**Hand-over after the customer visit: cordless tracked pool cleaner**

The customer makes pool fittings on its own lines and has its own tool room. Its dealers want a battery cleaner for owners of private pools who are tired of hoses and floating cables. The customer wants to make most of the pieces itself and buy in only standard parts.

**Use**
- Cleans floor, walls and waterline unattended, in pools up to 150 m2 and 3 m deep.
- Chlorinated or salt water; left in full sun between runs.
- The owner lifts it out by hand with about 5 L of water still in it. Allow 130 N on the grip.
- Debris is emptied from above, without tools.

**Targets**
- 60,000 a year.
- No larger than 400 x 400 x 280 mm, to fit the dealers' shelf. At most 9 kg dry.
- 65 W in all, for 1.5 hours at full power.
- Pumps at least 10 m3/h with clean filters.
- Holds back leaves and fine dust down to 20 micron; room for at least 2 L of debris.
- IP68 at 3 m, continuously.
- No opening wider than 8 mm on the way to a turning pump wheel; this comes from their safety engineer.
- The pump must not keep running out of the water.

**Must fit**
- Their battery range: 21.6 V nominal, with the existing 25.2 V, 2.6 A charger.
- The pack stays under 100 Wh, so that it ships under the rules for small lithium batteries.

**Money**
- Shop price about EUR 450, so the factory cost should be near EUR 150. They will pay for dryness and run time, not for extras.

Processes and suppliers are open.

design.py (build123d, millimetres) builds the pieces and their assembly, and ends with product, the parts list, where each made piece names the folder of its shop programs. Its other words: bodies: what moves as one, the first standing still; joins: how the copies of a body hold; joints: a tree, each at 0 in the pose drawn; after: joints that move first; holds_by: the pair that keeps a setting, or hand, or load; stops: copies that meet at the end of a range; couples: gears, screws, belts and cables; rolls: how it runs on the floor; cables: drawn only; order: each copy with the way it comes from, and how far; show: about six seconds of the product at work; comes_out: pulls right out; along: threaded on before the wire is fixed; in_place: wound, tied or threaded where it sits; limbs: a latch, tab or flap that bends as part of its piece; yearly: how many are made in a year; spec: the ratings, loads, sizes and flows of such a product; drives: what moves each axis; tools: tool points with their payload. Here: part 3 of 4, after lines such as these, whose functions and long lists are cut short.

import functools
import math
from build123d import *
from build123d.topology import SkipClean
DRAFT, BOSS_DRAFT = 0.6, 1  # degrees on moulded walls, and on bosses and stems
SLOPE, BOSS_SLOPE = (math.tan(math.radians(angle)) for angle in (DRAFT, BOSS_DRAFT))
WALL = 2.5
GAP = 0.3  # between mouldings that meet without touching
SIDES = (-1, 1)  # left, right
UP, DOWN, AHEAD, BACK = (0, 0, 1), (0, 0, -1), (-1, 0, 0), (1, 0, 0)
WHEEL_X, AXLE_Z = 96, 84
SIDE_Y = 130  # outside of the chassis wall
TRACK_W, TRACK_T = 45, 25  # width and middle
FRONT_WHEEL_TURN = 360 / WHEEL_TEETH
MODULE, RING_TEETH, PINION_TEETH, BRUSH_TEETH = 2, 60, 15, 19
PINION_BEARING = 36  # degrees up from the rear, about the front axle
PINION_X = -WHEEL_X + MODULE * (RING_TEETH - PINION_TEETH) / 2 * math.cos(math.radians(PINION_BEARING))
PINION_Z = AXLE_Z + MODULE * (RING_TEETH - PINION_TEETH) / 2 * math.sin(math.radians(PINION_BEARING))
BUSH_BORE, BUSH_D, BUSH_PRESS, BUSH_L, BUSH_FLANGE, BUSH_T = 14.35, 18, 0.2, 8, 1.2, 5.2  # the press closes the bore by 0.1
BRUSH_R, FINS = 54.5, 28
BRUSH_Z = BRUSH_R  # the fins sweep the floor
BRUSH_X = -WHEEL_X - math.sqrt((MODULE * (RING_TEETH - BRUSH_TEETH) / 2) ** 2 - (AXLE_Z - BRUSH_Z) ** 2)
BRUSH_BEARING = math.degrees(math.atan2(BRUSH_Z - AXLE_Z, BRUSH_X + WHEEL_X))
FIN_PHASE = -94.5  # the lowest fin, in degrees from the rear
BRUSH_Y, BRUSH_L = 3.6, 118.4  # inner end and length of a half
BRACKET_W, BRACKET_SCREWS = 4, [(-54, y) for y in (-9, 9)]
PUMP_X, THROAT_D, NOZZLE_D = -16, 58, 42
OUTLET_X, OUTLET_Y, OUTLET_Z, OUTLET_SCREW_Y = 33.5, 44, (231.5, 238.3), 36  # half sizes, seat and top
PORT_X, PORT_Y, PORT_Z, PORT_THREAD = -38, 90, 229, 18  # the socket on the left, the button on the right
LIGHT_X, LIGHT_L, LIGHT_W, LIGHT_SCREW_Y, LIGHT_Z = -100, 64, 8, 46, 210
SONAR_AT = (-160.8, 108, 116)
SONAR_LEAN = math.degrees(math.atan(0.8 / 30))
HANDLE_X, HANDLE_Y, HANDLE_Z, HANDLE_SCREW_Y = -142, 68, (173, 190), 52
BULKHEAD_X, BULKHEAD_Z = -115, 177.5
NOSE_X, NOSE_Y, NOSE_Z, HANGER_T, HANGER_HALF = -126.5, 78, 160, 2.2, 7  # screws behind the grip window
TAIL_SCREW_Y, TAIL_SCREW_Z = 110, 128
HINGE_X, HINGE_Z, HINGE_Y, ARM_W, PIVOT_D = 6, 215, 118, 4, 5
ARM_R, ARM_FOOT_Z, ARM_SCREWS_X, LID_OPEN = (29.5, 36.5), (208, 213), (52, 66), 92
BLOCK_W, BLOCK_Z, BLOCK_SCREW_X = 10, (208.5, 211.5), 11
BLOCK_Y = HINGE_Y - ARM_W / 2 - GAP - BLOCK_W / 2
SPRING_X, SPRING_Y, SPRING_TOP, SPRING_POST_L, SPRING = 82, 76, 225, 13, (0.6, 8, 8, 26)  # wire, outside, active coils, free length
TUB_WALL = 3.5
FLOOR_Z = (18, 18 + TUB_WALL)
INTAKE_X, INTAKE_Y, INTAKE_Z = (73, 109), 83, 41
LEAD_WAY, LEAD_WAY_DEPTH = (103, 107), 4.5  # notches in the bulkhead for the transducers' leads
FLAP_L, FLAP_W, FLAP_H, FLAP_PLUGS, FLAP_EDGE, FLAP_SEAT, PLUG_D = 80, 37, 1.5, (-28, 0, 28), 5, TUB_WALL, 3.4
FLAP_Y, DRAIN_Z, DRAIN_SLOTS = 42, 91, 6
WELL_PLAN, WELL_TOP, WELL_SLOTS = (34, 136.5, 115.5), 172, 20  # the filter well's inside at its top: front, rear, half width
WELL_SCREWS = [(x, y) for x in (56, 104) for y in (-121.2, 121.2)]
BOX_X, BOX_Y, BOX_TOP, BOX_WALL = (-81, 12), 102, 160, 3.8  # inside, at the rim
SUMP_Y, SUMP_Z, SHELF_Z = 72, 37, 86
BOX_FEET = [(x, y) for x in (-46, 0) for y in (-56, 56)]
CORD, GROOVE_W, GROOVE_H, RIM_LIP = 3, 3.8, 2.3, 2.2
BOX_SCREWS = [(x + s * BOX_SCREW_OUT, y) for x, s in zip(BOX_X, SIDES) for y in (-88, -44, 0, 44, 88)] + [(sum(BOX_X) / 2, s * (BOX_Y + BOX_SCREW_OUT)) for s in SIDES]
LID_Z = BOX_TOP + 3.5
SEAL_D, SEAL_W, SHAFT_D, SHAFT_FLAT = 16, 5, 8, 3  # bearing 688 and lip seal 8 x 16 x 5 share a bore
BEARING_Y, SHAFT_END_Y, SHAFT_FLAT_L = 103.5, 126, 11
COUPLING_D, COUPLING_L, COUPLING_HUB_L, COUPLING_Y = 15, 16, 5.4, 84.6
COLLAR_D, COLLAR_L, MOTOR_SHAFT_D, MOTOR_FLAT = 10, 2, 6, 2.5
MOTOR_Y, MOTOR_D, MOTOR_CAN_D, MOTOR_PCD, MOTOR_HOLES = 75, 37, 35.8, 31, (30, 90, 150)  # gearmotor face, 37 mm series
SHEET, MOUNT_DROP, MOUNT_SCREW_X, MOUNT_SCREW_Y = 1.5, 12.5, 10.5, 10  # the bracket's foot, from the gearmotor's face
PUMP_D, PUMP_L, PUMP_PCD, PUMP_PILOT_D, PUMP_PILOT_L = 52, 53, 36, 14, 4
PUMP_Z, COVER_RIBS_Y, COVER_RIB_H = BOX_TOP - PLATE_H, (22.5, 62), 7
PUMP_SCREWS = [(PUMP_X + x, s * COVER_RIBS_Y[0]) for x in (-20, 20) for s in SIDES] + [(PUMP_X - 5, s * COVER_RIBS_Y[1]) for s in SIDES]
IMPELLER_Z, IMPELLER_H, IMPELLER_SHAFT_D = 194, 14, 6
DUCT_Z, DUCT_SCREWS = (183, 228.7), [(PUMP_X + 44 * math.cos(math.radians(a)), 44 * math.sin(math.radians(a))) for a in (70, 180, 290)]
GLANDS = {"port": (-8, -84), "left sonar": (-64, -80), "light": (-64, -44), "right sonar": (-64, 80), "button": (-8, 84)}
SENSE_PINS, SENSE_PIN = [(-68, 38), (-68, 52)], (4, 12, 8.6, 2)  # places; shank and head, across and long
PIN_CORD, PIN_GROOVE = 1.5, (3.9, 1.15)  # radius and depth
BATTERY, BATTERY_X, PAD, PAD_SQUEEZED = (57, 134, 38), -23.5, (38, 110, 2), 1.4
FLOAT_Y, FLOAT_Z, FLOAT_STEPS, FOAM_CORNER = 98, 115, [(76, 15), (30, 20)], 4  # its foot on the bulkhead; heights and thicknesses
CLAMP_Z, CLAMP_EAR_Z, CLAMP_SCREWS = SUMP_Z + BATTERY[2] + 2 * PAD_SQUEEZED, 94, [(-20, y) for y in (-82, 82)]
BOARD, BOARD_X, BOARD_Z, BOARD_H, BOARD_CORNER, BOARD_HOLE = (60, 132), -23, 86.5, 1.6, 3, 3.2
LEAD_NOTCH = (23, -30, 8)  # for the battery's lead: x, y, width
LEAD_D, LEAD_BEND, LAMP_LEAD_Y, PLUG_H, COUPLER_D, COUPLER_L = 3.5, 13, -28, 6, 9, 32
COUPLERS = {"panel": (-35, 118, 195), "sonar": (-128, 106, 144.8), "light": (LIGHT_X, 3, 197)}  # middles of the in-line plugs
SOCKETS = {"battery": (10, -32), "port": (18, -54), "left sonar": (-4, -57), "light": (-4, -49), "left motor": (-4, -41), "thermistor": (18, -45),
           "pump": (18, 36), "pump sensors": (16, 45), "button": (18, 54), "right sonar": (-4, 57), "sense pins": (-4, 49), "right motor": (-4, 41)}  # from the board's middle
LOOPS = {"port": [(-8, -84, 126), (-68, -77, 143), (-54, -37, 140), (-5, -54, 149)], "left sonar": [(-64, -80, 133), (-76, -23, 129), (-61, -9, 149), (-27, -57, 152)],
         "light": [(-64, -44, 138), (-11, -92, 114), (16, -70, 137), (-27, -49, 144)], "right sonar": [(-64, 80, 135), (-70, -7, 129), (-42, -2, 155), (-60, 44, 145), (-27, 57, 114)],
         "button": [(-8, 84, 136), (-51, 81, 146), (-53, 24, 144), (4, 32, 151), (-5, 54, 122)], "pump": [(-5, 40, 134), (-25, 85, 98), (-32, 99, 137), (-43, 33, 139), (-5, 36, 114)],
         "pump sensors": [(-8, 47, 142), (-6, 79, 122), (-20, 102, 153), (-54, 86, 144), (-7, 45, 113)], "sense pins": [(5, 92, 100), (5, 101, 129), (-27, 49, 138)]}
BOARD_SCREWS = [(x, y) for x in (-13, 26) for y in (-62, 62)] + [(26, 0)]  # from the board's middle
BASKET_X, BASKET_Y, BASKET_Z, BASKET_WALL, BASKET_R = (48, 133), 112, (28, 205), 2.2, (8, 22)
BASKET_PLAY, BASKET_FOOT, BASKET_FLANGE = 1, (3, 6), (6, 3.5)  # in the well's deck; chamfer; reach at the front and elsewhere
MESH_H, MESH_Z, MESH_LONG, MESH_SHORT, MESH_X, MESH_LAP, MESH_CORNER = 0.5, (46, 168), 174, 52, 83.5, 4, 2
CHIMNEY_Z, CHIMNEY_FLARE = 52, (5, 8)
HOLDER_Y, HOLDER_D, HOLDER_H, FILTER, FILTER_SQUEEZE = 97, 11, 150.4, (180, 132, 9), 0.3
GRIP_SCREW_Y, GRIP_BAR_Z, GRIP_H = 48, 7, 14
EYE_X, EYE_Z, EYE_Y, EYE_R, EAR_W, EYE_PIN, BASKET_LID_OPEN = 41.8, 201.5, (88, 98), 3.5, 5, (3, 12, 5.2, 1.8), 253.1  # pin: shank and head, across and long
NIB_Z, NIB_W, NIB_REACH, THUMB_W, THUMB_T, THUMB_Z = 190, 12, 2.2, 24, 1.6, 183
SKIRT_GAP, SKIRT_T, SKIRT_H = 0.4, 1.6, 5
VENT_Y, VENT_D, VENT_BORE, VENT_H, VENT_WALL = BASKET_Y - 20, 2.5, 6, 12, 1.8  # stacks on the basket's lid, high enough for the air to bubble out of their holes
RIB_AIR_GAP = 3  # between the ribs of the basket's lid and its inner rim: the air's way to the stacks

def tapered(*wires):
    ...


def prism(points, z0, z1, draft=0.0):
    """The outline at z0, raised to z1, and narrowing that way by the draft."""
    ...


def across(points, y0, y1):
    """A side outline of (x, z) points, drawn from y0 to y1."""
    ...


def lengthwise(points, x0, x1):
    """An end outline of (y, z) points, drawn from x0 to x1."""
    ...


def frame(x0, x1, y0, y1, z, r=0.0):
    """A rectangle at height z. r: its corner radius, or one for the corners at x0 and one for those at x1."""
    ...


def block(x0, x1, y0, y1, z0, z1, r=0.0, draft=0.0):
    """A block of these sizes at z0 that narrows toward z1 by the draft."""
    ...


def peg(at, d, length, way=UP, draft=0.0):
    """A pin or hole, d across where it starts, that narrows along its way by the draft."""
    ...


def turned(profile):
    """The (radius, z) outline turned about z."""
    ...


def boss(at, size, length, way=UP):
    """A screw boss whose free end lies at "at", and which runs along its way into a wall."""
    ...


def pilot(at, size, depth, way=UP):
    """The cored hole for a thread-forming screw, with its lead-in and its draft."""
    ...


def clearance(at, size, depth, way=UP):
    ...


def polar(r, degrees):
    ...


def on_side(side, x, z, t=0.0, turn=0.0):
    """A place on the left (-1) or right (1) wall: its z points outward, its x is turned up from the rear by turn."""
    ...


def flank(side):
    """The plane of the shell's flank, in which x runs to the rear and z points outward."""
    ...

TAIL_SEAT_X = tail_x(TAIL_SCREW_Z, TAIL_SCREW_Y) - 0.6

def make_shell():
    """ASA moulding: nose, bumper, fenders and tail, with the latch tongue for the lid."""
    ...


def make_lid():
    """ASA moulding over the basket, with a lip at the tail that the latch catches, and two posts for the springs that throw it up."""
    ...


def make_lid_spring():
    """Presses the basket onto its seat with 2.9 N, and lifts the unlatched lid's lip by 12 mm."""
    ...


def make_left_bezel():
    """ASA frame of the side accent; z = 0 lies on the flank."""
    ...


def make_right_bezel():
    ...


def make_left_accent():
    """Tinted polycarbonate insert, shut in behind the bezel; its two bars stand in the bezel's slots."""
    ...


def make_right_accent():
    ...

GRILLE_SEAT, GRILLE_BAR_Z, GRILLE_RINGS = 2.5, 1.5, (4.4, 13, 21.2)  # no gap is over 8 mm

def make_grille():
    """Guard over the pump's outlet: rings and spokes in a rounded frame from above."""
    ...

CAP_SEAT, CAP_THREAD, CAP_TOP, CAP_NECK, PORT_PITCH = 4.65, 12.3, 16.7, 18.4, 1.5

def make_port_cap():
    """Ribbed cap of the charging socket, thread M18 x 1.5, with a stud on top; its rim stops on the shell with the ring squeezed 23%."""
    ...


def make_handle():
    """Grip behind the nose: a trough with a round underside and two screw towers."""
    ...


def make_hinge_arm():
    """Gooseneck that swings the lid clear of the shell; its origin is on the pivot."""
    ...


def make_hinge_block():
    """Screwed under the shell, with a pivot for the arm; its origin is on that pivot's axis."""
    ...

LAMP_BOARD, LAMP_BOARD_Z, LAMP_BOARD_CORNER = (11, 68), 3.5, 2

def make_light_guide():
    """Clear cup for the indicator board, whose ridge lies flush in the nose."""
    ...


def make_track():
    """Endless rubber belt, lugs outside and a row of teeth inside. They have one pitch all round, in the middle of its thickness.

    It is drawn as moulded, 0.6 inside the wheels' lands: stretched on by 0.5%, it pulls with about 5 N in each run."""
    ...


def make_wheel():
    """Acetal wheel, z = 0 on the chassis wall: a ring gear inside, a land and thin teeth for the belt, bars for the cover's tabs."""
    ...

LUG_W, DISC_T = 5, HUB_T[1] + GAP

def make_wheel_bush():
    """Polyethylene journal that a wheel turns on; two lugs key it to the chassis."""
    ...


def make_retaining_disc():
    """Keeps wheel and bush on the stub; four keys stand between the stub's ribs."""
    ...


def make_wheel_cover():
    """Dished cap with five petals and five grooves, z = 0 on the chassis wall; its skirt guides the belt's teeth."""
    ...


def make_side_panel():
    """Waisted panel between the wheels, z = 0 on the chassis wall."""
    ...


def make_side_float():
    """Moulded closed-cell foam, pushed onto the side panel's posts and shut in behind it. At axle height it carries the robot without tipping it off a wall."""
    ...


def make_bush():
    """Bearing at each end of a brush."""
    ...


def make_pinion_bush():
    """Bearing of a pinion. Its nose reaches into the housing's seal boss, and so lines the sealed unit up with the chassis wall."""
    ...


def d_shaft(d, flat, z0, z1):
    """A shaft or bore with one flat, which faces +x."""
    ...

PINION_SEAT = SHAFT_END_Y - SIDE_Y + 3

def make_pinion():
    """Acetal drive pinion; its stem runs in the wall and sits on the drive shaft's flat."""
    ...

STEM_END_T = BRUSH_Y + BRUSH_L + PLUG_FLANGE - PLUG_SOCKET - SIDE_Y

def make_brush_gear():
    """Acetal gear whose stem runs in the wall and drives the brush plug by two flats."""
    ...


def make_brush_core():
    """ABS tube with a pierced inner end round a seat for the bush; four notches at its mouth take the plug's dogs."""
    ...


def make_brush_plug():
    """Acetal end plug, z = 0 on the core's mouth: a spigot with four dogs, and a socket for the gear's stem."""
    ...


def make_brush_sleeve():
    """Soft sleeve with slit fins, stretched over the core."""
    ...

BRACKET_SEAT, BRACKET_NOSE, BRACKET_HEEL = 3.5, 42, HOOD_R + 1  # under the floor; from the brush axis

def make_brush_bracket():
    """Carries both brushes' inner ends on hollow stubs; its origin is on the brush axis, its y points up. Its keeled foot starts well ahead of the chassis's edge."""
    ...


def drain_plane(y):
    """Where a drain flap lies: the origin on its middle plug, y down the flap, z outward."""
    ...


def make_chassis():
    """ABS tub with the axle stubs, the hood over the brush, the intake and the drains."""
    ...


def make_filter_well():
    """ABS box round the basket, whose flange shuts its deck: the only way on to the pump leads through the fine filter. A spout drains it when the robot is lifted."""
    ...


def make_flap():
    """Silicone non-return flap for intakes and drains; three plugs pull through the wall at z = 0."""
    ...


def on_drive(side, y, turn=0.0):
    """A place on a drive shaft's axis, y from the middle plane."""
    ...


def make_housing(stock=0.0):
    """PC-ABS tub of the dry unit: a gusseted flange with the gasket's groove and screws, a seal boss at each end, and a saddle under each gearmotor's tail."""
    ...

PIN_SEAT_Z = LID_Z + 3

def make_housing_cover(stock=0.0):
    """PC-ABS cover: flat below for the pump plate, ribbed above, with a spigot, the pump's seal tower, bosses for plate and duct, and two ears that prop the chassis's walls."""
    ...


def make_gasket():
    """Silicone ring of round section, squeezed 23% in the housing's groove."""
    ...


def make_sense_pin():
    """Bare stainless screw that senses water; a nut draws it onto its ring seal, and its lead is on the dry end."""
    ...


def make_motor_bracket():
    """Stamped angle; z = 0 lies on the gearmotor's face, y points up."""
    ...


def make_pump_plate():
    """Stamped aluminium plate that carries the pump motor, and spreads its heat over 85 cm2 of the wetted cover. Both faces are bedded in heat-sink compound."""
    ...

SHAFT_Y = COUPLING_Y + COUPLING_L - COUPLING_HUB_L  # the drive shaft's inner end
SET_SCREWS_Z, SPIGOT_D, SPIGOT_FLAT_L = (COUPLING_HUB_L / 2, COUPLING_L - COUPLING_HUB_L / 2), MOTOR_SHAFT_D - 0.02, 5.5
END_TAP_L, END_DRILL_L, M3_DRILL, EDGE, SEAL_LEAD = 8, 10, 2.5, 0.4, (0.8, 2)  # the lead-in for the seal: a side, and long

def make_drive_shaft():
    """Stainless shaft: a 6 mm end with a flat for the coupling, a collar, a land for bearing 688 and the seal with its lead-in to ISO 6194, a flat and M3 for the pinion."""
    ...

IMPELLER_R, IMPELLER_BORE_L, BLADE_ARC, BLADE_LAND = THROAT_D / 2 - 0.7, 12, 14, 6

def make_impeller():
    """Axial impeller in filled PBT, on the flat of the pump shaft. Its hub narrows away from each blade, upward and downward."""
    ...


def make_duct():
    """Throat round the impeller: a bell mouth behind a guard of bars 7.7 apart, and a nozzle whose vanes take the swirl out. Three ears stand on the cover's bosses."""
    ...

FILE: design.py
def make_battery_clamp():
    """Tray that presses the battery onto its pad and carries the main board."""
    top, side = CLAMP_Z + WALL, BOARD[1] / 2 + 1.2
    posts = [(BOARD_X + x, y, BOARD_Z) for x, y in BOARD_SCREWS]
    with BuildPart() as clamp:
        add(block(BOARD_X - BOARD[0] / 2, BOARD_X + BOARD[0] / 2, -side - 1, side + 1, CLAMP_Z, top, 3))
        for x, y in CLAMP_SCREWS:
            s, ear = math.copysign(1, y), CLAMP_EAR_Z + WALL
            add(lengthwise([(s * u, z) for u, z in ((side, CLAMP_Z), (side + WALL, CLAMP_Z), (side + WALL + 0.3, CLAMP_EAR_Z), (abs(y) + 5, CLAMP_EAR_Z), (abs(y) + 5, ear), (side + 0.3, ear))], x - 8, x + 8))
        add([boss(at, 2.9, BOARD_Z - top, DOWN) for at in posts] + [block(BOARD_X + x - 0.8, BOARD_X + x + 0.8, -side + 9, side - 9, top, top + 3, draft=1) for x in (-22, 6)])
        add([pilot(at, 2.9, 10, DOWN) for at in posts] + [clearance((x, y, CLAMP_EAR_Z), 2.9, WALL) for x, y in CLAMP_SCREWS], mode=Mode.SUBTRACT)
        add(block(BOARD_X + LEAD_NOTCH[0], BOARD_X + 40, LEAD_NOTCH[1] - 5, LEAD_NOTCH[1] + 5, CLAMP_Z, top, 2), mode=Mode.SUBTRACT)
    return clamp.part


def make_battery_pad():
    width, length, thickness = PAD
    with BuildPart() as pad:
        with BuildSketch() as blank:
            RectangleRounded(width, length, FOAM_CORNER)
        extrude(blank.sketch, thickness)
    return pad.part


def make_float():
    """Moulded closed-cell foam, stuck behind the bulkhead to carry the heavy nose; x points up, and a step clears the housing's flange."""
    with BuildPart() as foam:
        add([block(0, high, -FLOAT_Y, FLOAT_Y, 0, thick, FOAM_CORNER, BOSS_DRAFT) for high, thick in FLOAT_STEPS])
    return foam.part


def make_main_board():
    with BuildPart() as board:
        with BuildSketch() as blank:
            RectangleRounded(*BOARD, BOARD_CORNER)
            with Locations(BOARD_SCREWS):
                Circle(BOARD_HOLE / 2, mode=Mode.SUBTRACT)
            with Locations((LEAD_NOTCH[0], LEAD_NOTCH[1])):
                Rectangle(20, LEAD_NOTCH[2], align=(Align.MIN, Align.CENTER), mode=Mode.SUBTRACT)
            fillet([v for v in blank.vertices() if abs(v.X - LEAD_NOTCH[0]) < 0.01], 1)
        extrude(blank.sketch, BOARD_H)
    return board.part


def make_indicator_board():
    with BuildPart() as board:
        with BuildSketch() as blank:
            RectangleRounded(*LAMP_BOARD, LAMP_BOARD_CORNER)
        extrude(blank.sketch, BOARD_H)
    return board.part


def make_potting():
    """Resin poured behind the indicator board; the lead passes through it."""
    x, y = LAMP_BOARD[0] / 2 + 0.3, LAMP_BOARD[1] / 2 + 0.3
    with BuildPart() as potting:
        add(block(-x, x, -y, y, 0, LAMP_BOARD_Z, 2, 1))
        add(peg((0, LAMP_LEAD_Y, 0), LEAD_D + 0.2, LAMP_BOARD_Z), mode=Mode.SUBTRACT)
    return potting.part


# ================================================================ filters
def basket_ring(less, z):
    """The basket's outline at height z, or one so much within it."""
    d = less + (BASKET_Z[1] - z) * SLOPE
    return frame(BASKET_X[0] + d, BASKET_X[1] - d, d - BASKET_Y, BASKET_Y - d, z, tuple(r - d for r in BASKET_R))


def basket_body(less):
    """The basket's outside with its chamfered foot, or what lies less within it."""
    return tapered(basket_ring(less, BASKET_Z[1]), basket_ring(less, BASKET_Z[0] + BASKET_FOOT[1] + less / 4), basket_ring(less + BASKET_FOOT[0] - less / 3, BASKET_Z[0] + less))


def basket_rim(more, z0, z1, draft=0.0):
    """A slab with the outline of the basket's mouth, or so much larger."""
    return block(BASKET_X[0] - more, BASKET_X[1] + more, -BASKET_Y - more, BASKET_Y + more, z0, z1, tuple(r + more for r in BASKET_R), draft)


def basket_face(way, depth, z):
    """A plane on the basket's wall that faces that way, depth under its outside: y points up, z outward."""
    less = depth + (BASKET_Z[1] - z) * SLOPE
    x = {-1: BASKET_X[0] + less, 1: BASKET_X[1] - less, 0: MESH_X}[way[0]]
    return Plane(origin=(x, way[1] * (BASKET_Y - less), z), x_dir=(-way[1], way[0], 0), z_dir=(way[0], way[1], -SLOPE))


LONG_WALLS, SHORT_WALLS = (AHEAD, BACK), ((0, -1, 0), (0, 1, 0))
MESH_MID, MESH_HIGH = sum(MESH_Z) / 2, MESH_Z[1] - MESH_Z[0]


def mesh_panel(width):
    with BuildPart() as panel:
        with BuildSketch() as blank:
            RectangleRounded(width, MESH_HIGH, MESH_CORNER)
        extrude(blank.sketch, MESH_H)
    return panel.part


def make_long_mesh():
    """Polyester mesh of 180 micron, die cut."""
    return mesh_panel(MESH_LONG)


def make_short_mesh():
    return mesh_panel(MESH_SHORT)


def meshes():
    """The four panels where they lie in the basket's walls."""
    return [basket_face(way, BASKET_WALL, MESH_MID) * mesh_panel(MESH_LONG if way[0] else MESH_SHORT) for way in LONG_WALLS + SHORT_WALLS]


def basket_windows(way):
    """The mesh windows of one wall."""
    width, columns = (MESH_LONG, 3) if way[0] else (MESH_SHORT, 2)
    wall = basket_face(way, 0, MESH_MID)
    square = Plane(origin=wall.origin, x_dir=wall.x_dir, z_dir=way)
    step, rise = (width - MESH_LAP) / columns, (MESH_HIGH - MESH_LAP) / 2
    panes = [block((k - columns / 2) * step + 2, (k + 1 - columns / 2) * step - 2, s * 2, s * (rise - 2), -4, 60, 2) for k in range(columns) for s in SIDES]
    room = basket_body(BASKET_WALL - MESH_H)
    return [square * pane - room for pane in panes]


def chimney(more):
    """The room that takes the chassis's throat, or all within more of it; its flared mouth finds the throat from anywhere in the well."""
    ring = lambda d, z: frame(INTAKE_X[0] - d, INTAKE_X[1] + d, -INTAKE_Y - d, INTAKE_Y + d, z, 4 + d)
    flare, rise = CHIMNEY_FLARE
    return tapered(ring(0.4 + more + flare, BASKET_Z[0] + more / 2), ring(0.4 + more, BASKET_Z[0] + rise + more / 2), ring(0.2 + more, CHIMNEY_Z - FLAP_SEAT * (1 - more / BASKET_WALL)))


INTAKE_FLAP_X = INTAKE_X[1] - FLAP_EDGE


def eye_holes():
    """Holes for the hinge pins, which are driven in from the ends."""
    return [peg((EYE_X, s * EYE_Y[0], EYE_Z), EYE_PIN[0] - 0.08, 60, (0, s, 0)) for s in SIDES]


def make_basket():
    """Polypropylene frame, moulded over four mesh panels; water rises into it through a chimney under two flaps.

    It hangs by its flange on the well's deck. Above that are two eyes for its lid's hinge, and a nib for the thumb latch."""
    top, (front, round_it), x = BASKET_Z[1], BASKET_FLANGE, BASKET_X[1]
    with BuildPart() as basket:
        add([basket_body(0), basket_rim((top - WELL_TOP) * SLOPE, WELL_TOP, top, DRAFT),
             block(BASKET_X[0] - front, x + round_it, -BASKET_Y - round_it, BASKET_Y + round_it, WELL_TOP, WELL_TOP + BASKET_WALL, (2, BASKET_R[1] + round_it))])
        add([block(EYE_X - EYE_R, BASKET_X[0] + 1, s * EYE_Y[0], s * EYE_Y[1], EYE_Z - EYE_R, top, draft=DRAFT) for s in SIDES])
        add(across([(x - 1, NIB_Z), (x + NIB_REACH, NIB_Z), (x + NIB_REACH, NIB_Z + 0.8), (x - 1, NIB_Z + 6.5)], -NIB_W / 2, NIB_W / 2))
        pockets = [block(EYE_X + EYE_R - 0.5, BASKET_X[0] - 0.1, s * (EYE_Y[0] + 1.9), s * (EYE_Y[1] - 1.9), top, EYE_Z - EYE_R + 1.8, draft=1) for s in SIDES]
        add([basket_body(BASKET_WALL), *eye_holes(), *pockets], mode=Mode.SUBTRACT)
        add(chimney(BASKET_WALL))
        add([chimney(0), *(block(INTAKE_X[0] + 2.5, INTAKE_FLAP_X - 7, s * FLAP_Y - 36, s * FLAP_Y + 36, 40, CHIMNEY_Z, 3) for s in SIDES),
             *(peg((INTAKE_FLAP_X, s * FLAP_Y + y, 40), PLUG_D + 0.2, CHIMNEY_Z - 40) for s in SIDES for y in FLAP_PLUGS)], mode=Mode.SUBTRACT)
        add(meshes(), mode=Mode.SUBTRACT)
        add([hole for way in LONG_WALLS + SHORT_WALLS for hole in basket_windows(way)], mode=Mode.SUBTRACT)
    return basket.part


BASKET_MID_X, BASKET_LID_Z = sum(BASKET_X) / 2, BASKET_Z[1] + BASKET_WALL
THUMB_X, EAR_Y = BASKET_X[1] + SKIRT_GAP + 0.2, EYE_Y[1] + GAP


def thumb_window():
    return block(BASKET_X[1], 200, -NIB_W / 2 - 0.5, NIB_W / 2 + 0.5, NIB_Z - 0.1, NIB_Z + 6)


def ear_holes():
    return [peg((EYE_X, s * EAR_Y, EYE_Z), EYE_PIN[0] + 0.2, 60, (0, s, 0)) for s in SIDES]


def vent_holes():
    """The bore of each vent stack, and the small hole in its top."""
    feet, high = [(BASKET_MID_X, s * VENT_Y, BASKET_Z[1]) for s in SIDES], BASKET_WALL + VENT_H
    return [peg(at, VENT_BORE, high - VENT_WALL, draft=BOSS_DRAFT) + peg(at, VENT_D, high) for at in feet]


def finger_well(more):
    return block(BASKET_MID_X - 26 - more, BASKET_MID_X + 26 + more, -38 - more, 38 + more, BASKET_LID_Z, BASKET_LID_Z - 14 - more, 10 + more, 10)


def make_basket_lid():
    """Hinged at the front and shut by a thumb latch at the rear, which a pull of 1.6 mm on its lip frees. A skirt holds the basket's rim from outside, and a well under the handle takes the fingers."""
    top, low, out, inner = BASKET_Z[1], BASKET_Z[1] - SKIRT_H, SKIRT_GAP + SKIRT_T, BASKET_WALL + 2.3
    ear = [(EYE_X - EYE_R, EYE_Z - EYE_R, 3), (EYE_X + EYE_R, EYE_Z - EYE_R, 3), (BASKET_X[0] - 0.8, top, 0), (BASKET_X[0] + 6, top, 0), (BASKET_X[0] + 6, BASKET_LID_Z, 0),
           (EYE_X + 1, BASKET_LID_Z, 0), (EYE_X - EYE_R + 0.3, EYE_Z + 2.4, 1)]
    thumb = [(0, top), (0.2, NIB_Z - 2.5), (2.4, THUMB_Z), (2.4 + THUMB_T, THUMB_Z), (THUMB_T + 0.1, NIB_Z - 2), (THUMB_T + 0.3, top)]
    with BuildPart() as lid:
        add([basket_rim(out, top, BASKET_LID_Z), basket_rim(out, top, low, DRAFT) - basket_rim(SKIRT_GAP, top, low, -DRAFT)])
        add([block(0, BASKET_X[0], -150, 150, low, BASKET_LID_Z), block(0, BASKET_X[0] + BASKET_R[0], -150, 150, low, top), block(BASKET_MID_X, 200, -THUMB_W / 2 - 1.5, THUMB_W / 2 + 1.5, top, low, draft=-1)], mode=Mode.SUBTRACT)
        add([basket_rim(-BASKET_WALL - 0.8, top, top - 3) - basket_rim(-inner, top, top - 3), finger_well(BASKET_WALL)])
        add([across(ear, s * EAR_Y, s * (EAR_Y + EAR_W)) for s in SIDES])
        add([across([(THUMB_X + u, z) for u, z in thumb], -THUMB_W / 2, THUMB_W / 2) & block(THUMB_X - 5, 200, -THUMB_W / 2, THUMB_W / 2, top, THUMB_Z, draft=DRAFT),
             block(BASKET_X[1], THUMB_X + 2.4 + THUMB_T, -THUMB_W / 2, THUMB_W / 2, top, BASKET_LID_Z)])
        x0, x1 = BASKET_X[0] + inner + RIB_AIR_GAP, BASKET_X[1] - inner - RIB_AIR_GAP
        rib = lambda y: tapered(frame(x0, x1, y - 0.85, y + 0.85, top), frame(x0 + 0.1, x1 - 0.1, y - 0.8, y + 0.8, top - 3), frame(x0 + 12, x1 - 12, y - 0.7, y + 0.7, top - 8))
        add([rib(s * y) for s in SIDES for y in (GRIP_SCREW_Y - 6.4, GRIP_SCREW_Y + 6.4, SPRING_Y)])
        add([finger_well(0), thumb_window(), *ear_holes(), *(clearance((BASKET_MID_X, s * GRIP_SCREW_Y, top), 2.9, BASKET_WALL) for s in SIDES)], mode=Mode.SUBTRACT)
        add([peg((BASKET_MID_X, s * VENT_Y, BASKET_LID_Z), VENT_BORE + 2 * VENT_WALL, VENT_H, draft=BOSS_DRAFT) for s in SIDES])
        add(vent_holes(), mode=Mode.SUBTRACT)  # let the air out
    return lid.part


def make_basket_handle():
    """Bar on two bosses, screwed onto the basket's lid."""
    with BuildPart() as handle:
        add(block(-7, 7, -GRIP_SCREW_Y - 7, GRIP_SCREW_Y + 7, GRIP_BAR_Z, GRIP_H, 6.5, 2))
        add(block(-5, 5, -GRIP_SCREW_Y - 5, GRIP_SCREW_Y + 5, GRIP_BAR_Z, GRIP_BAR_Z + 4.6, 4.5, 2), mode=Mode.SUBTRACT)
        add([boss((0, s * GRIP_SCREW_Y, 0), 2.9, GRIP_BAR_Z + 5) for s in SIDES])
        add([pilot((0, s * GRIP_SCREW_Y, 0), 2.9, GRIP_BAR_Z + 4.6) for s in SIDES], mode=Mode.SUBTRACT)
    return handle.part


def holder_plane():
    """The well's front wall from inside, at the middle of its foot: y points up the wall, z toward the basket."""
    return Plane(origin=(WELL_PLAN[0] - (WELL_TOP - FLOOR_Z[1]) * SLOPE + 0.05, 0, FLOOR_Z[1] + HOLDER_D * SLOPE), x_dir=(0, 1, 0), z_dir=(1, 0, -SLOPE))


def make_filter_holder():
    """Cassette for the fine filter, which suction presses onto the well's slotted wall; it is drawn out by its tab for rinsing. z = 0 lies on that wall."""
    x, y, plate, middle = FILTER[0] / 2, FILTER[1] / 2, HOLDER_D - FILTER[2], HOLDER_H / 2
    with BuildPart() as holder:
        add([block(-HOLDER_Y, HOLDER_Y, 0, HOLDER_H, 0, HOLDER_D, 1, DRAFT), block(-20, 20, HOLDER_H - 2, HOLDER_H + 20, 0, plate + 0.4, 4)])
        add(block(-14, 14, HOLDER_H + 16, HOLDER_H + 19, plate, plate + 2.4, 1, 10))  # for the fingertips
        add(block(-x, x, middle - y, middle + y, plate, HOLDER_D, 1.5, -DRAFT), mode=Mode.SUBTRACT)
        add([block(-HOLDER_Y + 2, HOLDER_Y - 2, middle + s * (y + 2), middle + s * (middle - 2), plate, HOLDER_D, 0.5, -1) for s in SIDES]
            + [block(s * (x + 2), s * (HOLDER_Y - 2), middle - y, middle + y, plate, HOLDER_D, 0.5, -1) for s in SIDES], mode=Mode.SUBTRACT)
        with BuildSketch() as windows:
            with Locations((0, middle)), GridLocations((FILTER[0] - 4) / 4, (FILTER[1] - 4) / 2, 4, 2):
                RectangleRounded((FILTER[0] - 4) / 4 - 3, (FILTER[1] - 4) / 2 - 3, 2)
        extrude(windows.sketch, plate, mode=Mode.SUBTRACT)
    return holder.part


# ================================================================ bought parts
def make_screw(d, length, head, high, point):
    """Pan head screw with a cross recess."""
    with BuildPart() as screw:
        add(turned([(0, -length), (0.1 * d if point > 1 else 0.38 * d, -length), (d / 2, point - length), (d / 2, 0), (head / 2, 0), (head / 2, 0.5 * high), (0.42 * head, 0.8 * high), (0.3 * head, high), (0, high)]))
        add([block(-a * head, a * head, -b * head, b * head, 0.35 * high, high) for a, b in ((0.26, 0.06), (0.06, 0.26))], mode=Mode.SUBTRACT)
    return screw.part


def make_tapping_screw(d, length):
    return make_screw(d, length, 1.9 * d, 0.83 * d, 0.8 * d)


def make_m3_screw(length):
    return make_screw(3, length, 5.6, 2.4, 0.36)


def hexagon(flats, z0, z1):
    return prism([polar(flats / math.sqrt(3), 60 * k) for k in range(6)], z0, z1)


def make_set_screw():
    with BuildPart() as screw:
        add(turned([(0, -4), (1.15, -4), (1.5, -3.64), (1.5, 0), (0, 0)]))
        add(hexagon(1.5, -1.2, 0), mode=Mode.SUBTRACT)
    return screw.part

def make_nut(thread, flats, high):
    with BuildPart() as nut:
        add(hexagon(flats, 0, high))
        add(peg((0, 0, 0), thread, high), mode=Mode.SUBTRACT)
    return nut.part


def make_ring(bore, outside, width):
    with BuildPart() as ring:
        add(turned([(bore / 2, 0), (outside / 2, 0), (outside / 2, width), (bore / 2, width)]))
    return ring.part


def make_o_ring(bore, cord):
    with BuildPart() as ring:
        Torus((bore + cord) / 2, cord / 2)
    return ring.part


def make_coupler():
    """A mated pair of moulded in-line plugs with its coupling nut."""
    r, half = COUPLER_D / 2, COUPLER_L / 2
    end = [(r, 4), (r - 0.6, 4), (r - 0.6, half - 5), (LEAD_D / 2 + 1, half), (0, half)]
    with BuildPart() as coupler:
        add(turned([*end, *((u, -z) for u, z in end[::-1])]))
    return coupler.part


def make_coupling():
    """Oldham coupling: two hubs with set screws and an acetal disc between them, drawn as one"""
    r, bore, far = COUPLING_D / 2, MOTOR_SHAFT_D / 2 + 0.01, COUPLING_L - COUPLING_HUB_L
    with BuildPart() as coupling:
        add(turned([(bore, 0), (r, 0), (r, COUPLING_HUB_L), (r - 0.3, COUPLING_HUB_L), (r - 0.3, far), (r, far), (r, COUPLING_L), (bore, COUPLING_L)]))
        add([peg((0, 0, z), 3, r, BACK) for z in SET_SCREWS_Z], mode=Mode.SUBTRACT)
    return coupling.part


def make_hinge_pin():
    """Grooved pin with a round head, ISO 8746."""
    d, length, head, high = EYE_PIN
    with BuildPart() as pin:
        add(turned([(0, -length), (d / 2 - 0.4, -length), (d / 2, 1 - length), (d / 2, 0), (head / 2, 0), (0.4 * head, high, 1), (0, high)]))
    return pin.part


def make_lip_seal():
    """Twin-lip shaft seal; its garter spring faces the water, at +z."""
    r, out = SHAFT_D / 2, SEAL_D / 2 + 0.05
    with BuildPart() as seal:
        add(turned([(5.7, 0), (out, 0), (out, SEAL_W), (6.8, SEAL_W), (6.8, 1.8), (5.6, 1.8), (5.6, 4.6), (4.5, 4.6), (r - 0.15, 3.7), (4.6, 2), (r - 0.05, 0.8), (4.4, 0.4), (5.7, 0.4)]))
    return seal.part


def make_gland():
    with BuildPart() as gland:
        add([turned([(3, -8), (6, -8), (6, 5.5), (8.35, 5.5), (8.35, 16), (7.7, 19), (6, 22), (3, 22)]), hexagon(15, 0, 3.5) - peg((0, 0, 0), 8, 3.5)])
    return gland.part


MOTOR_L, MOTOR_BOSS = 70, 3


def make_gearmotor_case():
    """37 mm spur gearmotor with encoder; z = 0 on its face."""
    r = MOTOR_D / 2
    with BuildPart() as case:
        add(turned([(0, -MOTOR_L), (14, -MOTOR_L), (15, 1 - MOTOR_L), (15, 8 - MOTOR_L), (MOTOR_CAN_D / 2, 8 - MOTOR_L), (MOTOR_CAN_D / 2, -24), (r, -24), (r, -0.5), (r - 0.5, 0), (6, 0), (6, MOTOR_BOSS),
                    (MOTOR_SHAFT_D / 2 + 0.03, MOTOR_BOSS), (MOTOR_SHAFT_D / 2 + 0.03, -10), (0, -10)]))
        add([peg((*polar(MOTOR_PCD / 2, 30 + 60 * k), 0), 3, 5, DOWN) for k in range(6)], mode=Mode.SUBTRACT)
    return case.part


def make_gearmotor_output():
    with BuildPart() as shaft:
        add([peg((0, 0, -9.9), MOTOR_SHAFT_D, 13.9), d_shaft(MOTOR_SHAFT_D, MOTOR_FLAT, 4, 15)])
    return shaft.part


def make_pump_stator():
    """Brushless pump motor on two ball bearings; z = 0 on its face, whose spigot centres it under the seal."""
    r = PUMP_D / 2
    with BuildPart() as motor:
        add(turned([(0, -PUMP_L), (r - 2, -PUMP_L), (r, 2 - PUMP_L), (r, 7 - PUMP_L), (r - 0.5, 7 - PUMP_L), (r - 0.5, -7), (r, -7), (r, -0.6), (r - 0.6, 0), (PUMP_PILOT_D / 2, 0), (PUMP_PILOT_D / 2, PUMP_PILOT_L),
                    (SHAFT_D / 2 + 0.03, PUMP_PILOT_L), (SHAFT_D / 2 + 0.03, -9), (12.4, -9), (12.4, 9 - PUMP_L), (SHAFT_D / 2 + 0.03, 9 - PUMP_L), (SHAFT_D / 2 + 0.03, 3 - PUMP_L), (0, 3 - PUMP_L)]))
        add([peg((*polar(PUMP_PCD / 2, 45 + 90 * k), 0), 3, 5, DOWN) for k in range(4)], mode=Mode.SUBTRACT)
    return motor.part


PUMP_SHAFT_TOP = IMPELLER_Z + IMPELLER_BORE_L - PUMP_Z


def make_pump_rotor():
    """Its stainless shaft of 8 mm steps down to a flat of 6 mm for the impeller, by a cone that leads the seal on."""
    step = IMPELLER_Z - 0.5 - PUMP_Z
    with BuildPart() as shaft:
        add(turned([(0, 3.1 - PUMP_L), (SHAFT_D / 2, 3.1 - PUMP_L), (SHAFT_D / 2, step - SEAL_LEAD[1]), (SHAFT_D / 2 - SEAL_LEAD[0], step), (0, step)]))
        add([peg((0, 0, 9.1 - PUMP_L), 24, PUMP_L - 18.2), d_shaft(IMPELLER_SHAFT_D, 2.5, step, PUMP_SHAFT_TOP)])
        add(peg((0, 0, PUMP_SHAFT_TOP), 3, 9, DOWN), mode=Mode.SUBTRACT)
    return shaft.part


def make_battery():
    """Twelve 18650 cells, six in series, shrink-wrapped with their protection board."""
    with BuildPart() as battery:
        add(Plane.XZ * block(-BATTERY[0] / 2, BATTERY[0] / 2, 0, BATTERY[2], -BATTERY[1] / 2, BATTERY[1] / 2, 8))
    return battery.part


def make_desiccant():
    with BuildPart() as bag:
        add(block(-18, 18, -13, 13, 0, 6, 4, 15))
    return bag.part


SOCKET_FLANGE, SOCKET_TOP, PANEL_THREAD, PANEL_BODY = 3.5, 11.5, 16, 16


def make_socket():
    """Potted two-pole charging socket: M16 x 1.5 through the shell, M18 x 1.5 for the cap."""
    r = PORT_THREAD / 2
    with BuildPart() as socket:
        add(turned([(0, -PANEL_BODY), (5, -PANEL_BODY), (6.5, -11), (PANEL_THREAD / 2, -11), (PANEL_THREAD / 2, 0), (11, 0), (11, SOCKET_FLANGE), (r - 0.5, SOCKET_FLANGE), (r - 0.5, 5.2), (r, 5.2),
                    (r, SOCKET_TOP), (6, SOCKET_TOP), (6, 5), (0, 5)]))
        add([peg((s * 2.5, 0, 5), 2, 5.5) for s in SIDES])
    return socket.part


BUTTON_TRAVEL = 1.2


def make_button_body():
    with BuildPart() as body:
        add(turned([(0, -PANEL_BODY), (5, -PANEL_BODY), (6.5, -11), (PANEL_THREAD / 2, -11), (PANEL_THREAD / 2, 0), (11, 0), (11, 1), (9, 2.2), (6.6, 2.2), (6.6, 0), (7, 0), (7, -3 - BUTTON_TRAVEL), (0, -3 - BUTTON_TRAVEL)]))
    return body.part


def make_button_plunger():
    with BuildPart() as plunger:
        add(turned([(0, -3), (6.9, -3), (6.9, 0), (6.5, 0), (6.5, 2.4), (5.8, 3), (0, 3)]))
    return plunger.part


SONAR_L = 17


def make_transducer():
    """Potted ultrasonic transducer in an M16 x 1.5 body."""
    with BuildPart() as sensor:
        add(turned([(0, -SONAR_L), (6, -SONAR_L), (PANEL_THREAD / 2, -12), (PANEL_THREAD / 2, 0), (9.6, 0), (9.6, 0.7), (8.8, 1.4), (7, 1.4), (7, 1), (0, 1)]))
    return sensor.part


def make_fine_filter():
    """Pleated polyester panel of 10 micron in a soft frame, which seals in its holder."""
    x, y, depth = FILTER[0] / 2 + FILTER_SQUEEZE, FILTER[1] / 2 + FILTER_SQUEEZE, FILTER[2]
    folds = [(-x + 2 + k * (2 * x - 4) / 44, 0.6 + (depth - 2) * (k % 2)) for k in range(45)]
    with BuildPart() as panel:
        add(block(-x, x, -y, y, 0, depth, 1.5) - block(-x + 3, x - 3, -y + 3, y - 3, 0, depth))
        add(across(folds + [(u, v + 0.8) for u, v in folds[::-1]], -y + 2, y - 2))
    return panel.part


# ================================================================ assembly
WHEELS = [(s, x, turn) for s in SIDES for x, turn in ((-WHEEL_X, FRONT_WHEEL_TURN), (WHEEL_X, 0))]  # left front, left rear, right front, right rear
in_mesh = lambda bearing, teeth: bearing + (FRONT_WHEEL_TURN - bearing) * RING_TEETH / teeth
PINION_TURN = (in_mesh(PINION_BEARING, PINION_TEETH) - 90 + 180 / PINION_TEETH) % (360 / PINION_TEETH) + 90 - 180 / PINION_TEETH  # set screw up
BRUSH_GEAR_TURN = in_mesh(BRUSH_BEARING, BRUSH_TEETH)
BRUSH_TURN = BRUSH_GEAR_TURN + 360 / BRUSH_TEETH * min(range(BRUSH_TEETH), key=lambda k: abs((BRUSH_GEAR_TURN + 360 * k / BRUSH_TEETH - FIN_PHASE) % (360 / FINS) - 180 / FINS))
FLAP_PLANES = [*(drain_plane(s * FLAP_Y) for s in SIDES), *(Plane(origin=(INTAKE_FLAP_X, s * FLAP_Y, CHIMNEY_Z), x_dir=(0, 1, 0), z_dir=UP) for s in SIDES)]
BATTERY_Z = SUMP_Z + PAD_SQUEEZED


def facing(at, way):
    """A place whose z points that way."""
    return Plane(origin=at, z_dir=way).location


def coupler_at(name, side=1):
    x, y, z = COUPLERS[name]
    return x, side * y, z


def upright(x, y, z):
    """A place whose x points to the rear, whose y points up and whose z lies across the robot."""
    return Pos(x, y, z) * Rot(90, 0, 0)


def on_brush(side, y):
    return on_side(side, BRUSH_X, BRUSH_Z, y - SIDE_Y, BRUSH_TURN)


def on_mount(side, z=0.0):
    """A place on a gearmotor's face whose y points up."""
    return on_drive(side, MOTOR_Y + z, 0 if side < 0 else 180)


def on_sonar(side):
    return Plane(origin=(SONAR_AT[0] + 0.03, side * SONAR_AT[1], SONAR_AT[2]), x_dir=(0, 1, 0), z_dir=(-1, 0, math.tan(math.radians(SONAR_LEAN)))).location


if __name__ == "__main__":
    track, wheel, cover, wheel_bush, disc, panel, bush = make_track(), make_wheel(), make_wheel_cover(), make_wheel_bush(), make_retaining_disc(), make_side_panel(), make_bush()
    pinion, brush_gear, core, plug, sleeve, flap = make_pinion(), make_brush_gear(), make_brush_core(), make_brush_plug(), make_brush_sleeve(), make_flap()
    pinion_bush, side_float, lid_spring, coupling, hinge_pin = make_pinion_bush(), make_side_float(), make_lid_spring(), make_coupling(), make_hinge_pin()
    arm, hinge_block, coupler, shaft, bracket = make_hinge_arm(), make_hinge_block(), make_coupler(), make_drive_shaft(), make_motor_bracket()
    case, output, seal, gland, sonar = make_gearmotor_case(), make_gearmotor_output(), make_lip_seal(), make_gland(), make_transducer()
    inner_ring, outer_ring, gland_nut, panel_nut = make_ring(SHAFT_D, 10.6, SEAL_W), make_ring(11.04, SEAL_D, SEAL_W), make_nut(12, 15, 4), make_nut(PANEL_THREAD, 19, 3)
    pad, long_mesh, short_mesh, sense_pin, pin_ring = make_battery_pad(), make_long_mesh(), make_short_mesh(), make_sense_pin(), make_o_ring(SENSE_PIN[0], PIN_CORD)
    small_screw, arm_screw, middle_screw, large_screw = make_tapping_screw(2.9, 9.5), make_tapping_screw(2.9, 13), make_tapping_screw(3.5, 13), make_tapping_screw(4.2, 13)
    tail_screw, m3_short, m3_long, set_screw, pin_nut = make_tapping_screw(3.5, 9.5), make_m3_screw(5), make_m3_screw(10), make_set_screw(), make_nut(SENSE_PIN[0], 7, 3.2)
    bearings, pump_screw = [on_drive(s, BEARING_Y) for s in SIDES], make_m3_screw(6)
    panel_backs = [*(on_sonar(s) * Pos(0, 0, -WALL - 0.06) for s in SIDES), *(Pos(PORT_X, s * PORT_Y, PORT_Z - WALL) for s in SIDES)]
    bulkhead = Plane(origin=(BULKHEAD_X - 1.5 + TUB_WALL + (BULKHEAD_Z - FLOAT_Z) * SLOPE, 0, FLOAT_Z), x_dir=(-SLOPE, 0, 1), z_dir=(1, 0, SLOPE))

    assembly = Compound(children=[
        make_chassis(),  # Chassis-1
        make_shell(),  # Shell-1
        make_lid(),  # Lid-1
        *[Pos(SPRING_X, s * SPRING_Y, BASKET_LID_Z) * lid_spring for s in SIDES],  # Lid spring
        Pos(HANDLE_X, 0, HANDLE_Z[0]) * make_handle(),  # Handle-1
        Pos(PUMP_X, 0, OUTLET_Z[0]) * make_grille(),  # Outlet grille-1
        flank(-1).location * make_left_bezel(),  # Left bezel-1
        flank(1).location * make_right_bezel(),  # Right bezel-1
        flank(-1).location * make_left_accent(),  # Left accent-1
        flank(1).location * make_right_accent(),  # Right accent-1
        Pos(LIGHT_X, 0, LIGHT_Z) * make_light_guide(),  # Light guide-1
        Pos(LIGHT_X, 0, LIGHT_Z + LAMP_BOARD_Z) * make_indicator_board(),  # Indicator board-1
        Pos(LIGHT_X, 0, LIGHT_Z) * make_potting(),  # Potting-1
        Pos(PORT_X, -PORT_Y, PORT_Z) * make_socket(),  # Charging socket-1
        Pos(PORT_X, -PORT_Y, PORT_Z + (SOCKET_FLANGE + CAP_SEAT) / 2) * make_o_ring(17, 1.5),  # Cap seal-1
        Pos(PORT_X, -PORT_Y, PORT_Z) * make_port_cap(),  # Port cap-1
        Pos(PORT_X, PORT_Y, PORT_Z) * make_button_body(),  # Button body-1
        Pos(PORT_X, PORT_Y, PORT_Z) * make_button_plunger(),  # Button plunger-1
        *[on_sonar(s) * sonar for s in SIDES],  # Transducer
        *[place * Rot(180, 0, 0) * panel_nut for place in panel_backs],  # Panel nut
        *[upright(HINGE_X, s * HINGE_Y, HINGE_Z) * arm for s in SIDES],  # Hinge arm
        *[upright(HINGE_X, s * BLOCK_Y, HINGE_Z) * Rot(0, 90 + 90 * s, 0) * hinge_block for s in SIDES],  # Hinge block
        *[facing((x, s * HINGE_Y, ARM_FOOT_Z[0]), DOWN) * arm_screw for s in SIDES for x in ARM_SCREWS_X],  # Arm screw
        *[facing((HINGE_X + k * BLOCK_SCREW_X, s * BLOCK_Y, BLOCK_Z[0]), DOWN) * small_screw for s in SIDES for k in SIDES],  # Block screw
        *[facing((LIGHT_X, s * LIGHT_SCREW_Y, LIGHT_Z), DOWN) * small_screw for s in SIDES],  # Light screw
        *[Pos(PUMP_X, s * OUTLET_SCREW_Y, OUTLET_Z[0] + GRILLE_SEAT) * small_screw for s in SIDES],  # Grille screw
        *[facing((HANDLE_X, s * HANDLE_SCREW_Y, HANDLE_Z[1] - WALL), DOWN) * middle_screw for s in SIDES],  # Handle screw
        *[facing((NOSE_X - HANGER_T, s * NOSE_Y, NOSE_Z), AHEAD) * large_screw for s in SIDES],  # Nose screw
        *[facing((TAIL_SEAT_X, s * TAIL_SCREW_Y, TAIL_SCREW_Z), BACK) * tail_screw for s in SIDES],  # Tail screw

        *[on_side(s, 0, AXLE_Z, TRACK_T) * track for s in SIDES],  # Track
        *[on_side(s, x, AXLE_Z, 0, turn) * wheel for s, x, turn in WHEELS],  # Wheel
        *[on_side(s, x, AXLE_Z, 0, turn) * cover for s, x, turn in WHEELS],  # Wheel cover
        *[on_side(s, x, AXLE_Z) * wheel_bush for s, x, turn in WHEELS],  # Wheel bush
        *[on_side(s, x, AXLE_Z, DISC_T) * disc for s, x, turn in WHEELS],  # Retaining disc
        *[on_side(s, x, AXLE_Z, DISC_T + 3) * large_screw for s, x, turn in WHEELS],  # Wheel screw
        *[on_side(s, 0, AXLE_Z) * panel for s in SIDES],  # Side panel
        *[on_side(s, 0, AXLE_Z) * side_float for s in SIDES],  # Side float
        *[on_side(s, PINION_X, PINION_Z, BUSH_T) * pinion_bush for s in SIDES],  # Pinion bush
        *[on_side(s, BRUSH_X, BRUSH_Z, BUSH_T) * bush for s in SIDES],  # Bush
        *[on_brush(s, BRUSH_Y) * Rot(180, 0, 0) * bush for s in SIDES],  # Bush
        *[on_drive(s, SIDE_Y, PINION_TURN) * pinion for s in SIDES],  # Pinion
        *[on_drive(s, SIDE_Y + PINION_SEAT) * m3_long for s in SIDES],  # Pinion screw
        *[on_brush(s, SIDE_Y) * brush_gear for s in SIDES],  # Brush gear
        *[on_brush(s, SIDE_Y + STEM_END_T + 3) * small_screw for s in SIDES],  # Brush screw
        *[on_brush(s, BRUSH_Y) * core for s in SIDES],  # Brush core
        *[on_brush(s, BRUSH_Y) * sleeve for s in SIDES],  # Brush sleeve
        *[on_brush(s, BRUSH_Y + BRUSH_L) * plug for s in SIDES],  # Brush plug
        upright(BRUSH_X, 0, BRUSH_Z) * make_brush_bracket(),  # Brush bracket-1
        *[facing((x, y, FLOOR_Z[0] - BRACKET_SEAT), DOWN) * middle_screw for x, y in BRACKET_SCREWS],  # Bracket screw
        *[plane.location * flap for plane in FLAP_PLANES],  # Flap
        make_filter_well(),  # Filter well-1
        *[facing((x, y, FLOOR_Z[0]), DOWN) * middle_screw for x, y in WELL_SCREWS],  # Well screw
        bulkhead.location * make_float(),  # Float-1
        *[facing(coupler_at(name, s), way) * coupler for name, way in (("panel", BACK), ("sonar", UP)) for s in SIDES],  # Lead coupler
        facing(coupler_at("light"), (0, 1, 0)) * coupler,  # Lead coupler

        make_housing(),  # Housing-1
        make_housing_cover(),  # Housing cover-1
        Pos(0, 0, BOX_TOP - GROOVE_H / 2) * make_gasket(),  # Gasket-1
        *[Pos(x, y, LID_Z) * middle_screw for x, y in BOX_SCREWS],  # Housing screw
        *[facing((x, y, FLOOR_Z[0]), DOWN) * large_screw for x, y in BOX_FEET],  # Foot screw
        *[place * outer_ring for place in bearings],  # Bearing outer ring
        *[place * inner_ring for place in bearings],  # Bearing inner ring
        *[place * seal for place in (*(on_drive(s, BEARING_Y + SEAL_W) for s in SIDES), Pos(PUMP_X, 0, LID_Z))],  # Shaft seal
        *[on_mount(s) * case for s in SIDES],  # Gearmotor case
        *[on_drive(s, MOTOR_Y, PINION_TURN) * output for s in SIDES],  # Gearmotor output
        *[on_mount(s) * bracket for s in SIDES],  # Motor bracket
        *[on_mount(s, SHEET) * Pos(*polar(MOTOR_PCD / 2, a)) * m3_short for s in SIDES for a in MOTOR_HOLES],  # Gearmotor screw
        *[Pos(PINION_X + k * MOUNT_SCREW_X, s * (MOTOR_Y + MOUNT_SCREW_Y), PINION_Z - MOUNT_DROP + SHEET) * small_screw for s in SIDES for k in SIDES],  # Mount screw
        *[on_drive(s, SHAFT_Y, PINION_TURN) * shaft for s in SIDES],  # Drive shaft
        *[on_drive(s, COUPLING_Y, PINION_TURN) * coupling for s in SIDES],  # Coupling
        *[on_drive(s, COUPLING_Y + z, PINION_TURN) * facing((MOTOR_FLAT + 4, 0, 0), BACK) * set_screw for s in SIDES for z in SET_SCREWS_Z],  # Set screw
        Pos(PUMP_X, 0, PUMP_Z) * make_pump_stator(),  # Pump stator-1
        Pos(PUMP_X, 0, PUMP_Z) * make_pump_rotor(),  # Pump rotor-1
        Pos(PUMP_X, 0, PUMP_Z) * make_pump_plate(),  # Pump plate-1
        *[Pos(PUMP_X, 0, BOX_TOP) * Pos(*polar(PUMP_PCD / 2, 45 + 90 * k)) * pump_screw for k in range(4)],  # Pump screw
        *[facing((x, y, PUMP_Z), DOWN) * small_screw for x, y in PUMP_SCREWS],  # Plate screw
        Pos(PUMP_X, 0, IMPELLER_Z) * make_impeller(),  # Impeller-1
        Pos(PUMP_X, 0, IMPELLER_Z + IMPELLER_H + 0.5) * m3_long,  # Impeller screw-1
        Pos(PUMP_X, 0, DUCT_Z[0]) * make_duct(),  # Duct-1
        *[Pos(x, y, DUCT_Z[0] + WALL) * middle_screw for x, y in DUCT_SCREWS],  # Duct screw
        *[Pos(x, y, LID_Z) * gland for x, y in GLANDS.values()],  # Gland
        *[facing((x, y, BOX_TOP), DOWN) * gland_nut for x, y in GLANDS.values()],  # Gland nut
        *[Pos(x, y, PIN_SEAT_Z) * sense_pin for x, y in SENSE_PINS],  # Sense pin
        *[Pos(x, y, PIN_SEAT_Z - PIN_GROOVE[1] / 2) * pin_ring for x, y in SENSE_PINS],  # Pin seal
        *[facing((x, y, BOX_TOP), DOWN) * pin_nut for x, y in SENSE_PINS],  # Pin nut
        Pos(BATTERY_X, 0, BATTERY_Z) * make_battery(),  # Battery-1
        *[Pos(BATTERY_X, 0, z) * pad for z in (SUMP_Z, CLAMP_Z - PAD[2])],  # Battery pad
        make_battery_clamp(),  # Battery clamp-1
        *[Pos(x, y, CLAMP_EAR_Z + WALL) * small_screw for x, y in CLAMP_SCREWS],  # Clamp screw
        Pos(BOARD_X, 0, BOARD_Z) * make_main_board(),  # Main board-1
        *[Pos(BOARD_X + x, y, BOARD_Z + BOARD_H) * small_screw for x, y in BOARD_SCREWS],  # Board screw
        Plane(origin=(BOX_X[1] - 35 * SLOPE, 70, BOX_TOP - 35), x_dir=(0, 1, 0), z_dir=(-1, 0, SLOPE)).location * make_desiccant(),  # Desiccant-1

        make_basket(),  # Basket-1
        *[basket_face(way, BASKET_WALL, MESH_MID).location * long_mesh for way in LONG_WALLS],  # Long mesh
        *[basket_face(way, BASKET_WALL, MESH_MID).location * short_mesh for way in SHORT_WALLS],  # Short mesh
        make_basket_lid(),  # Basket lid-1
        Pos(BASKET_MID_X, 0, BASKET_LID_Z) * make_basket_handle(),  # Basket handle-1
        *[facing((BASKET_MID_X, s * GRIP_SCREW_Y, BASKET_Z[1]), DOWN) * small_screw for s in SIDES],  # Basket screw
        *[facing((EYE_X, s * (EAR_Y + EAR_W + GAP), EYE_Z), (0, s, 0)) * hinge_pin for s in SIDES],  # Hinge pin
        holder_plane().location * make_filter_holder(),  # Filter holder-1
        holder_plane().location * Pos(0, HOLDER_H / 2, HOLDER_D - FILTER[2]) * make_fine_filter(),  # Fine filter-1
    ])


# ================================================================ product
SHELL_GREY, DARK, STEEL = "#3a3e46 plastic", "#25282d plastic", "stainless steel"
OUT = {1: (0, -1, 0), 2: (0, 1, 0)}  # outward from the left and the right side
HAND = {1: "left", 2: "right"}
FORWARD_AXIS = [0, -1, 0]
BASKET_OUT, THUMB_OPEN = 340, 8
SET_SCREW_WAY = (polar(1, PINION_TURN)[0], 0, polar(1, PINION_TURN)[1])


def made(name, material, finish, **more):
    return {name: {"folder": name.lower().replace(" ", "_"), "material": material, "finish": finish, **more}}


def bought(name, what, finish, **more):
    return {name: {"bought": what, "finish": finish, **more}}


def screws(what, *names):
    return {f"{name} screw": {"bought": what, "finish": STEEL, "material": "stainless steel 316"} for name in names}


def thread(male, d, pitch, start, end):
    return {"male": male, "d": d, "pitch": pitch, "from": list(start), "to": list(end)}


def copies(name, *numbers):
    return [f"{name}-{n}" for n in numbers]


def first(name, count):
    return copies(name, *range(1, count + 1))


def put(names, way=None, travel=30):
    return {"put": [names] if isinstance(names, str) else names, **({"from": list(way), "travel": travel} if way else {})}


def against(way):
    return tuple(-k for k in way)


def lead(d, finish, *points):
    """A cable on the chassis through (place, direction) pairs."""
    return {"d": d, "finish": finish, "through": [["chassis", list(at), list(way)] for at, way in points]}


def laid(bend, *corners):
    """The (place, direction) pairs of straight runs from corner to corner, with bends of that radius between them."""
    spots = [Vector(corner) for corner in corners]
    ways = [(b - a).normalized() for a, b in zip(spots, spots[1:])]
    bends = [(spot + way * k * bend * math.tan(math.radians(u.get_angle(v)) / 2), way) for spot, u, v in zip(spots[1:], ways, ways[1:]) for k, way in ((-1, u), (1, v))]
    return [(tuple(round(c, 2) for c in at), tuple(round(c, 3) for c in way)) for at, way in ((spots[0], ways[0]), *bends, (spots[-1], ways[-1]))]


def service_loop(name, bend, *start, aside=0.0):
    """From the cover by a slack loop to a socket on the main board."""
    x, y, _ = LOOPS[name][-1]
    return laid(bend, *start, *((u + aside, v, w) for u, v, w in (*LOOPS[name], (x, y, BOARD_Z + BOARD_H + PLUG_H))))


def through_gland(name):
    """Down through a gland, and on to its socket. The crimped contacts are pushed into their plug after the lead is threaded."""
    x, y = GLANDS[name]
    return ((x, y, LID_Z + 22), DOWN), *service_loop(name, LEAD_BEND, (x, y, BOX_TOP - 6))


def coupled(before, at, way, after):
    """The two halves of a jacketed lead, which end in the in-line plug at "at"."""
    ends = [(tuple(round(c + k * w * COUPLER_L / 2, 2) for c, w in zip(at, way)), way) for k in SIDES]
    return [lead(LEAD_D, "black rubber", *points) for points in ([*before, ends[0]], [ends[1], *after])]


def panel_leads(name, s):
    """From socket or button to its gland, by a loop of 110 mm of slack that lets the shell be lifted and unplugged."""
    return coupled([((PORT_X, s * PORT_Y, PORT_Z - PANEL_BODY), DOWN), ((-52, s * 92, 199), AHEAD), ((-65, s * 105, 197), (0, s, 0))], coupler_at("panel", s), BACK,
                   [((-5, s * 105, 198), (0, -s, 0)), *through_gland(name)])


def sonar_leads(name, s):
    """From a transducer up through the notch in the bulkhead to its gland."""
    return coupled([((SONAR_AT[0] + SONAR_L, s * SONAR_AT[1], SONAR_AT[2]), BACK)], coupler_at("sonar", s), UP,
                   [((BULKHEAD_X, s * 105, BULKHEAD_Z - LEAD_WAY_DEPTH / 2), BACK), ((-96, s * 102, 185), (1, -s * 0.4, 1.1)), ((-78, s * 88, 199), (1, -s * 0.7, 0)), *through_gland(name)])


def over_to(name, start, top, bend, aside=0.0):
    """Up from the start, across at that height, and down to a socket on the main board."""
    x, y = BOARD_X + SOCKETS[name][0] + aside, SOCKETS[name][1]
    return laid(bend, start, (*start[:2], top), (x, y, top), (x, y, BOARD_Z + BOARD_H + PLUG_H))


def on_battery(y):
    """Where a lead leaves the pack, under the notches of clamp and board."""
    return BOARD_X + LEAD_NOTCH[0] + 4, LEAD_NOTCH[1] + y, BATTERY_Z + BATTERY[2] - 4


PANEL_THREADS = [thread(True, PANEL_THREAD, 1.5, (0, 0, 0), (0, 0, -11))]
GEARMOTOR = "DC gear motor 37 mm, centre shaft, 24 V 10 W 50:1 96 rpm with Hall encoder"
PUMP_MOTOR = "brushless motor 52 mm 21.6 V 45 W 2600 rpm with Hall sensors"
BUTTON = "sealed push button switch M16 IP68 24 V 2 A"

product = {
    "name": "Cordless tracked pool cleaner",
    "yearly": 60000,
    "pieces": {
        **made("Chassis", "ABS", DARK), **made("Shell", "ASA", SHELL_GREY), **made("Lid", "ASA", SHELL_GREY), **made("Handle", "ASA", DARK), **made("Outlet grille", "ASA", SHELL_GREY),
        **made("Left bezel", "ASA", DARK), **made("Right bezel", "ASA", DARK), **made("Left accent", "PC", "#4fbf9f plastic"), **made("Right accent", "PC", "#4fbf9f plastic"),
        **made("Light guide", "PC", "clear"), **made("Port cap", "acetal (POM)", SHELL_GREY, threads=[thread(False, PORT_THREAD, PORT_PITCH, (0, 0, CAP_SEAT), (0, 0, CAP_THREAD))]),
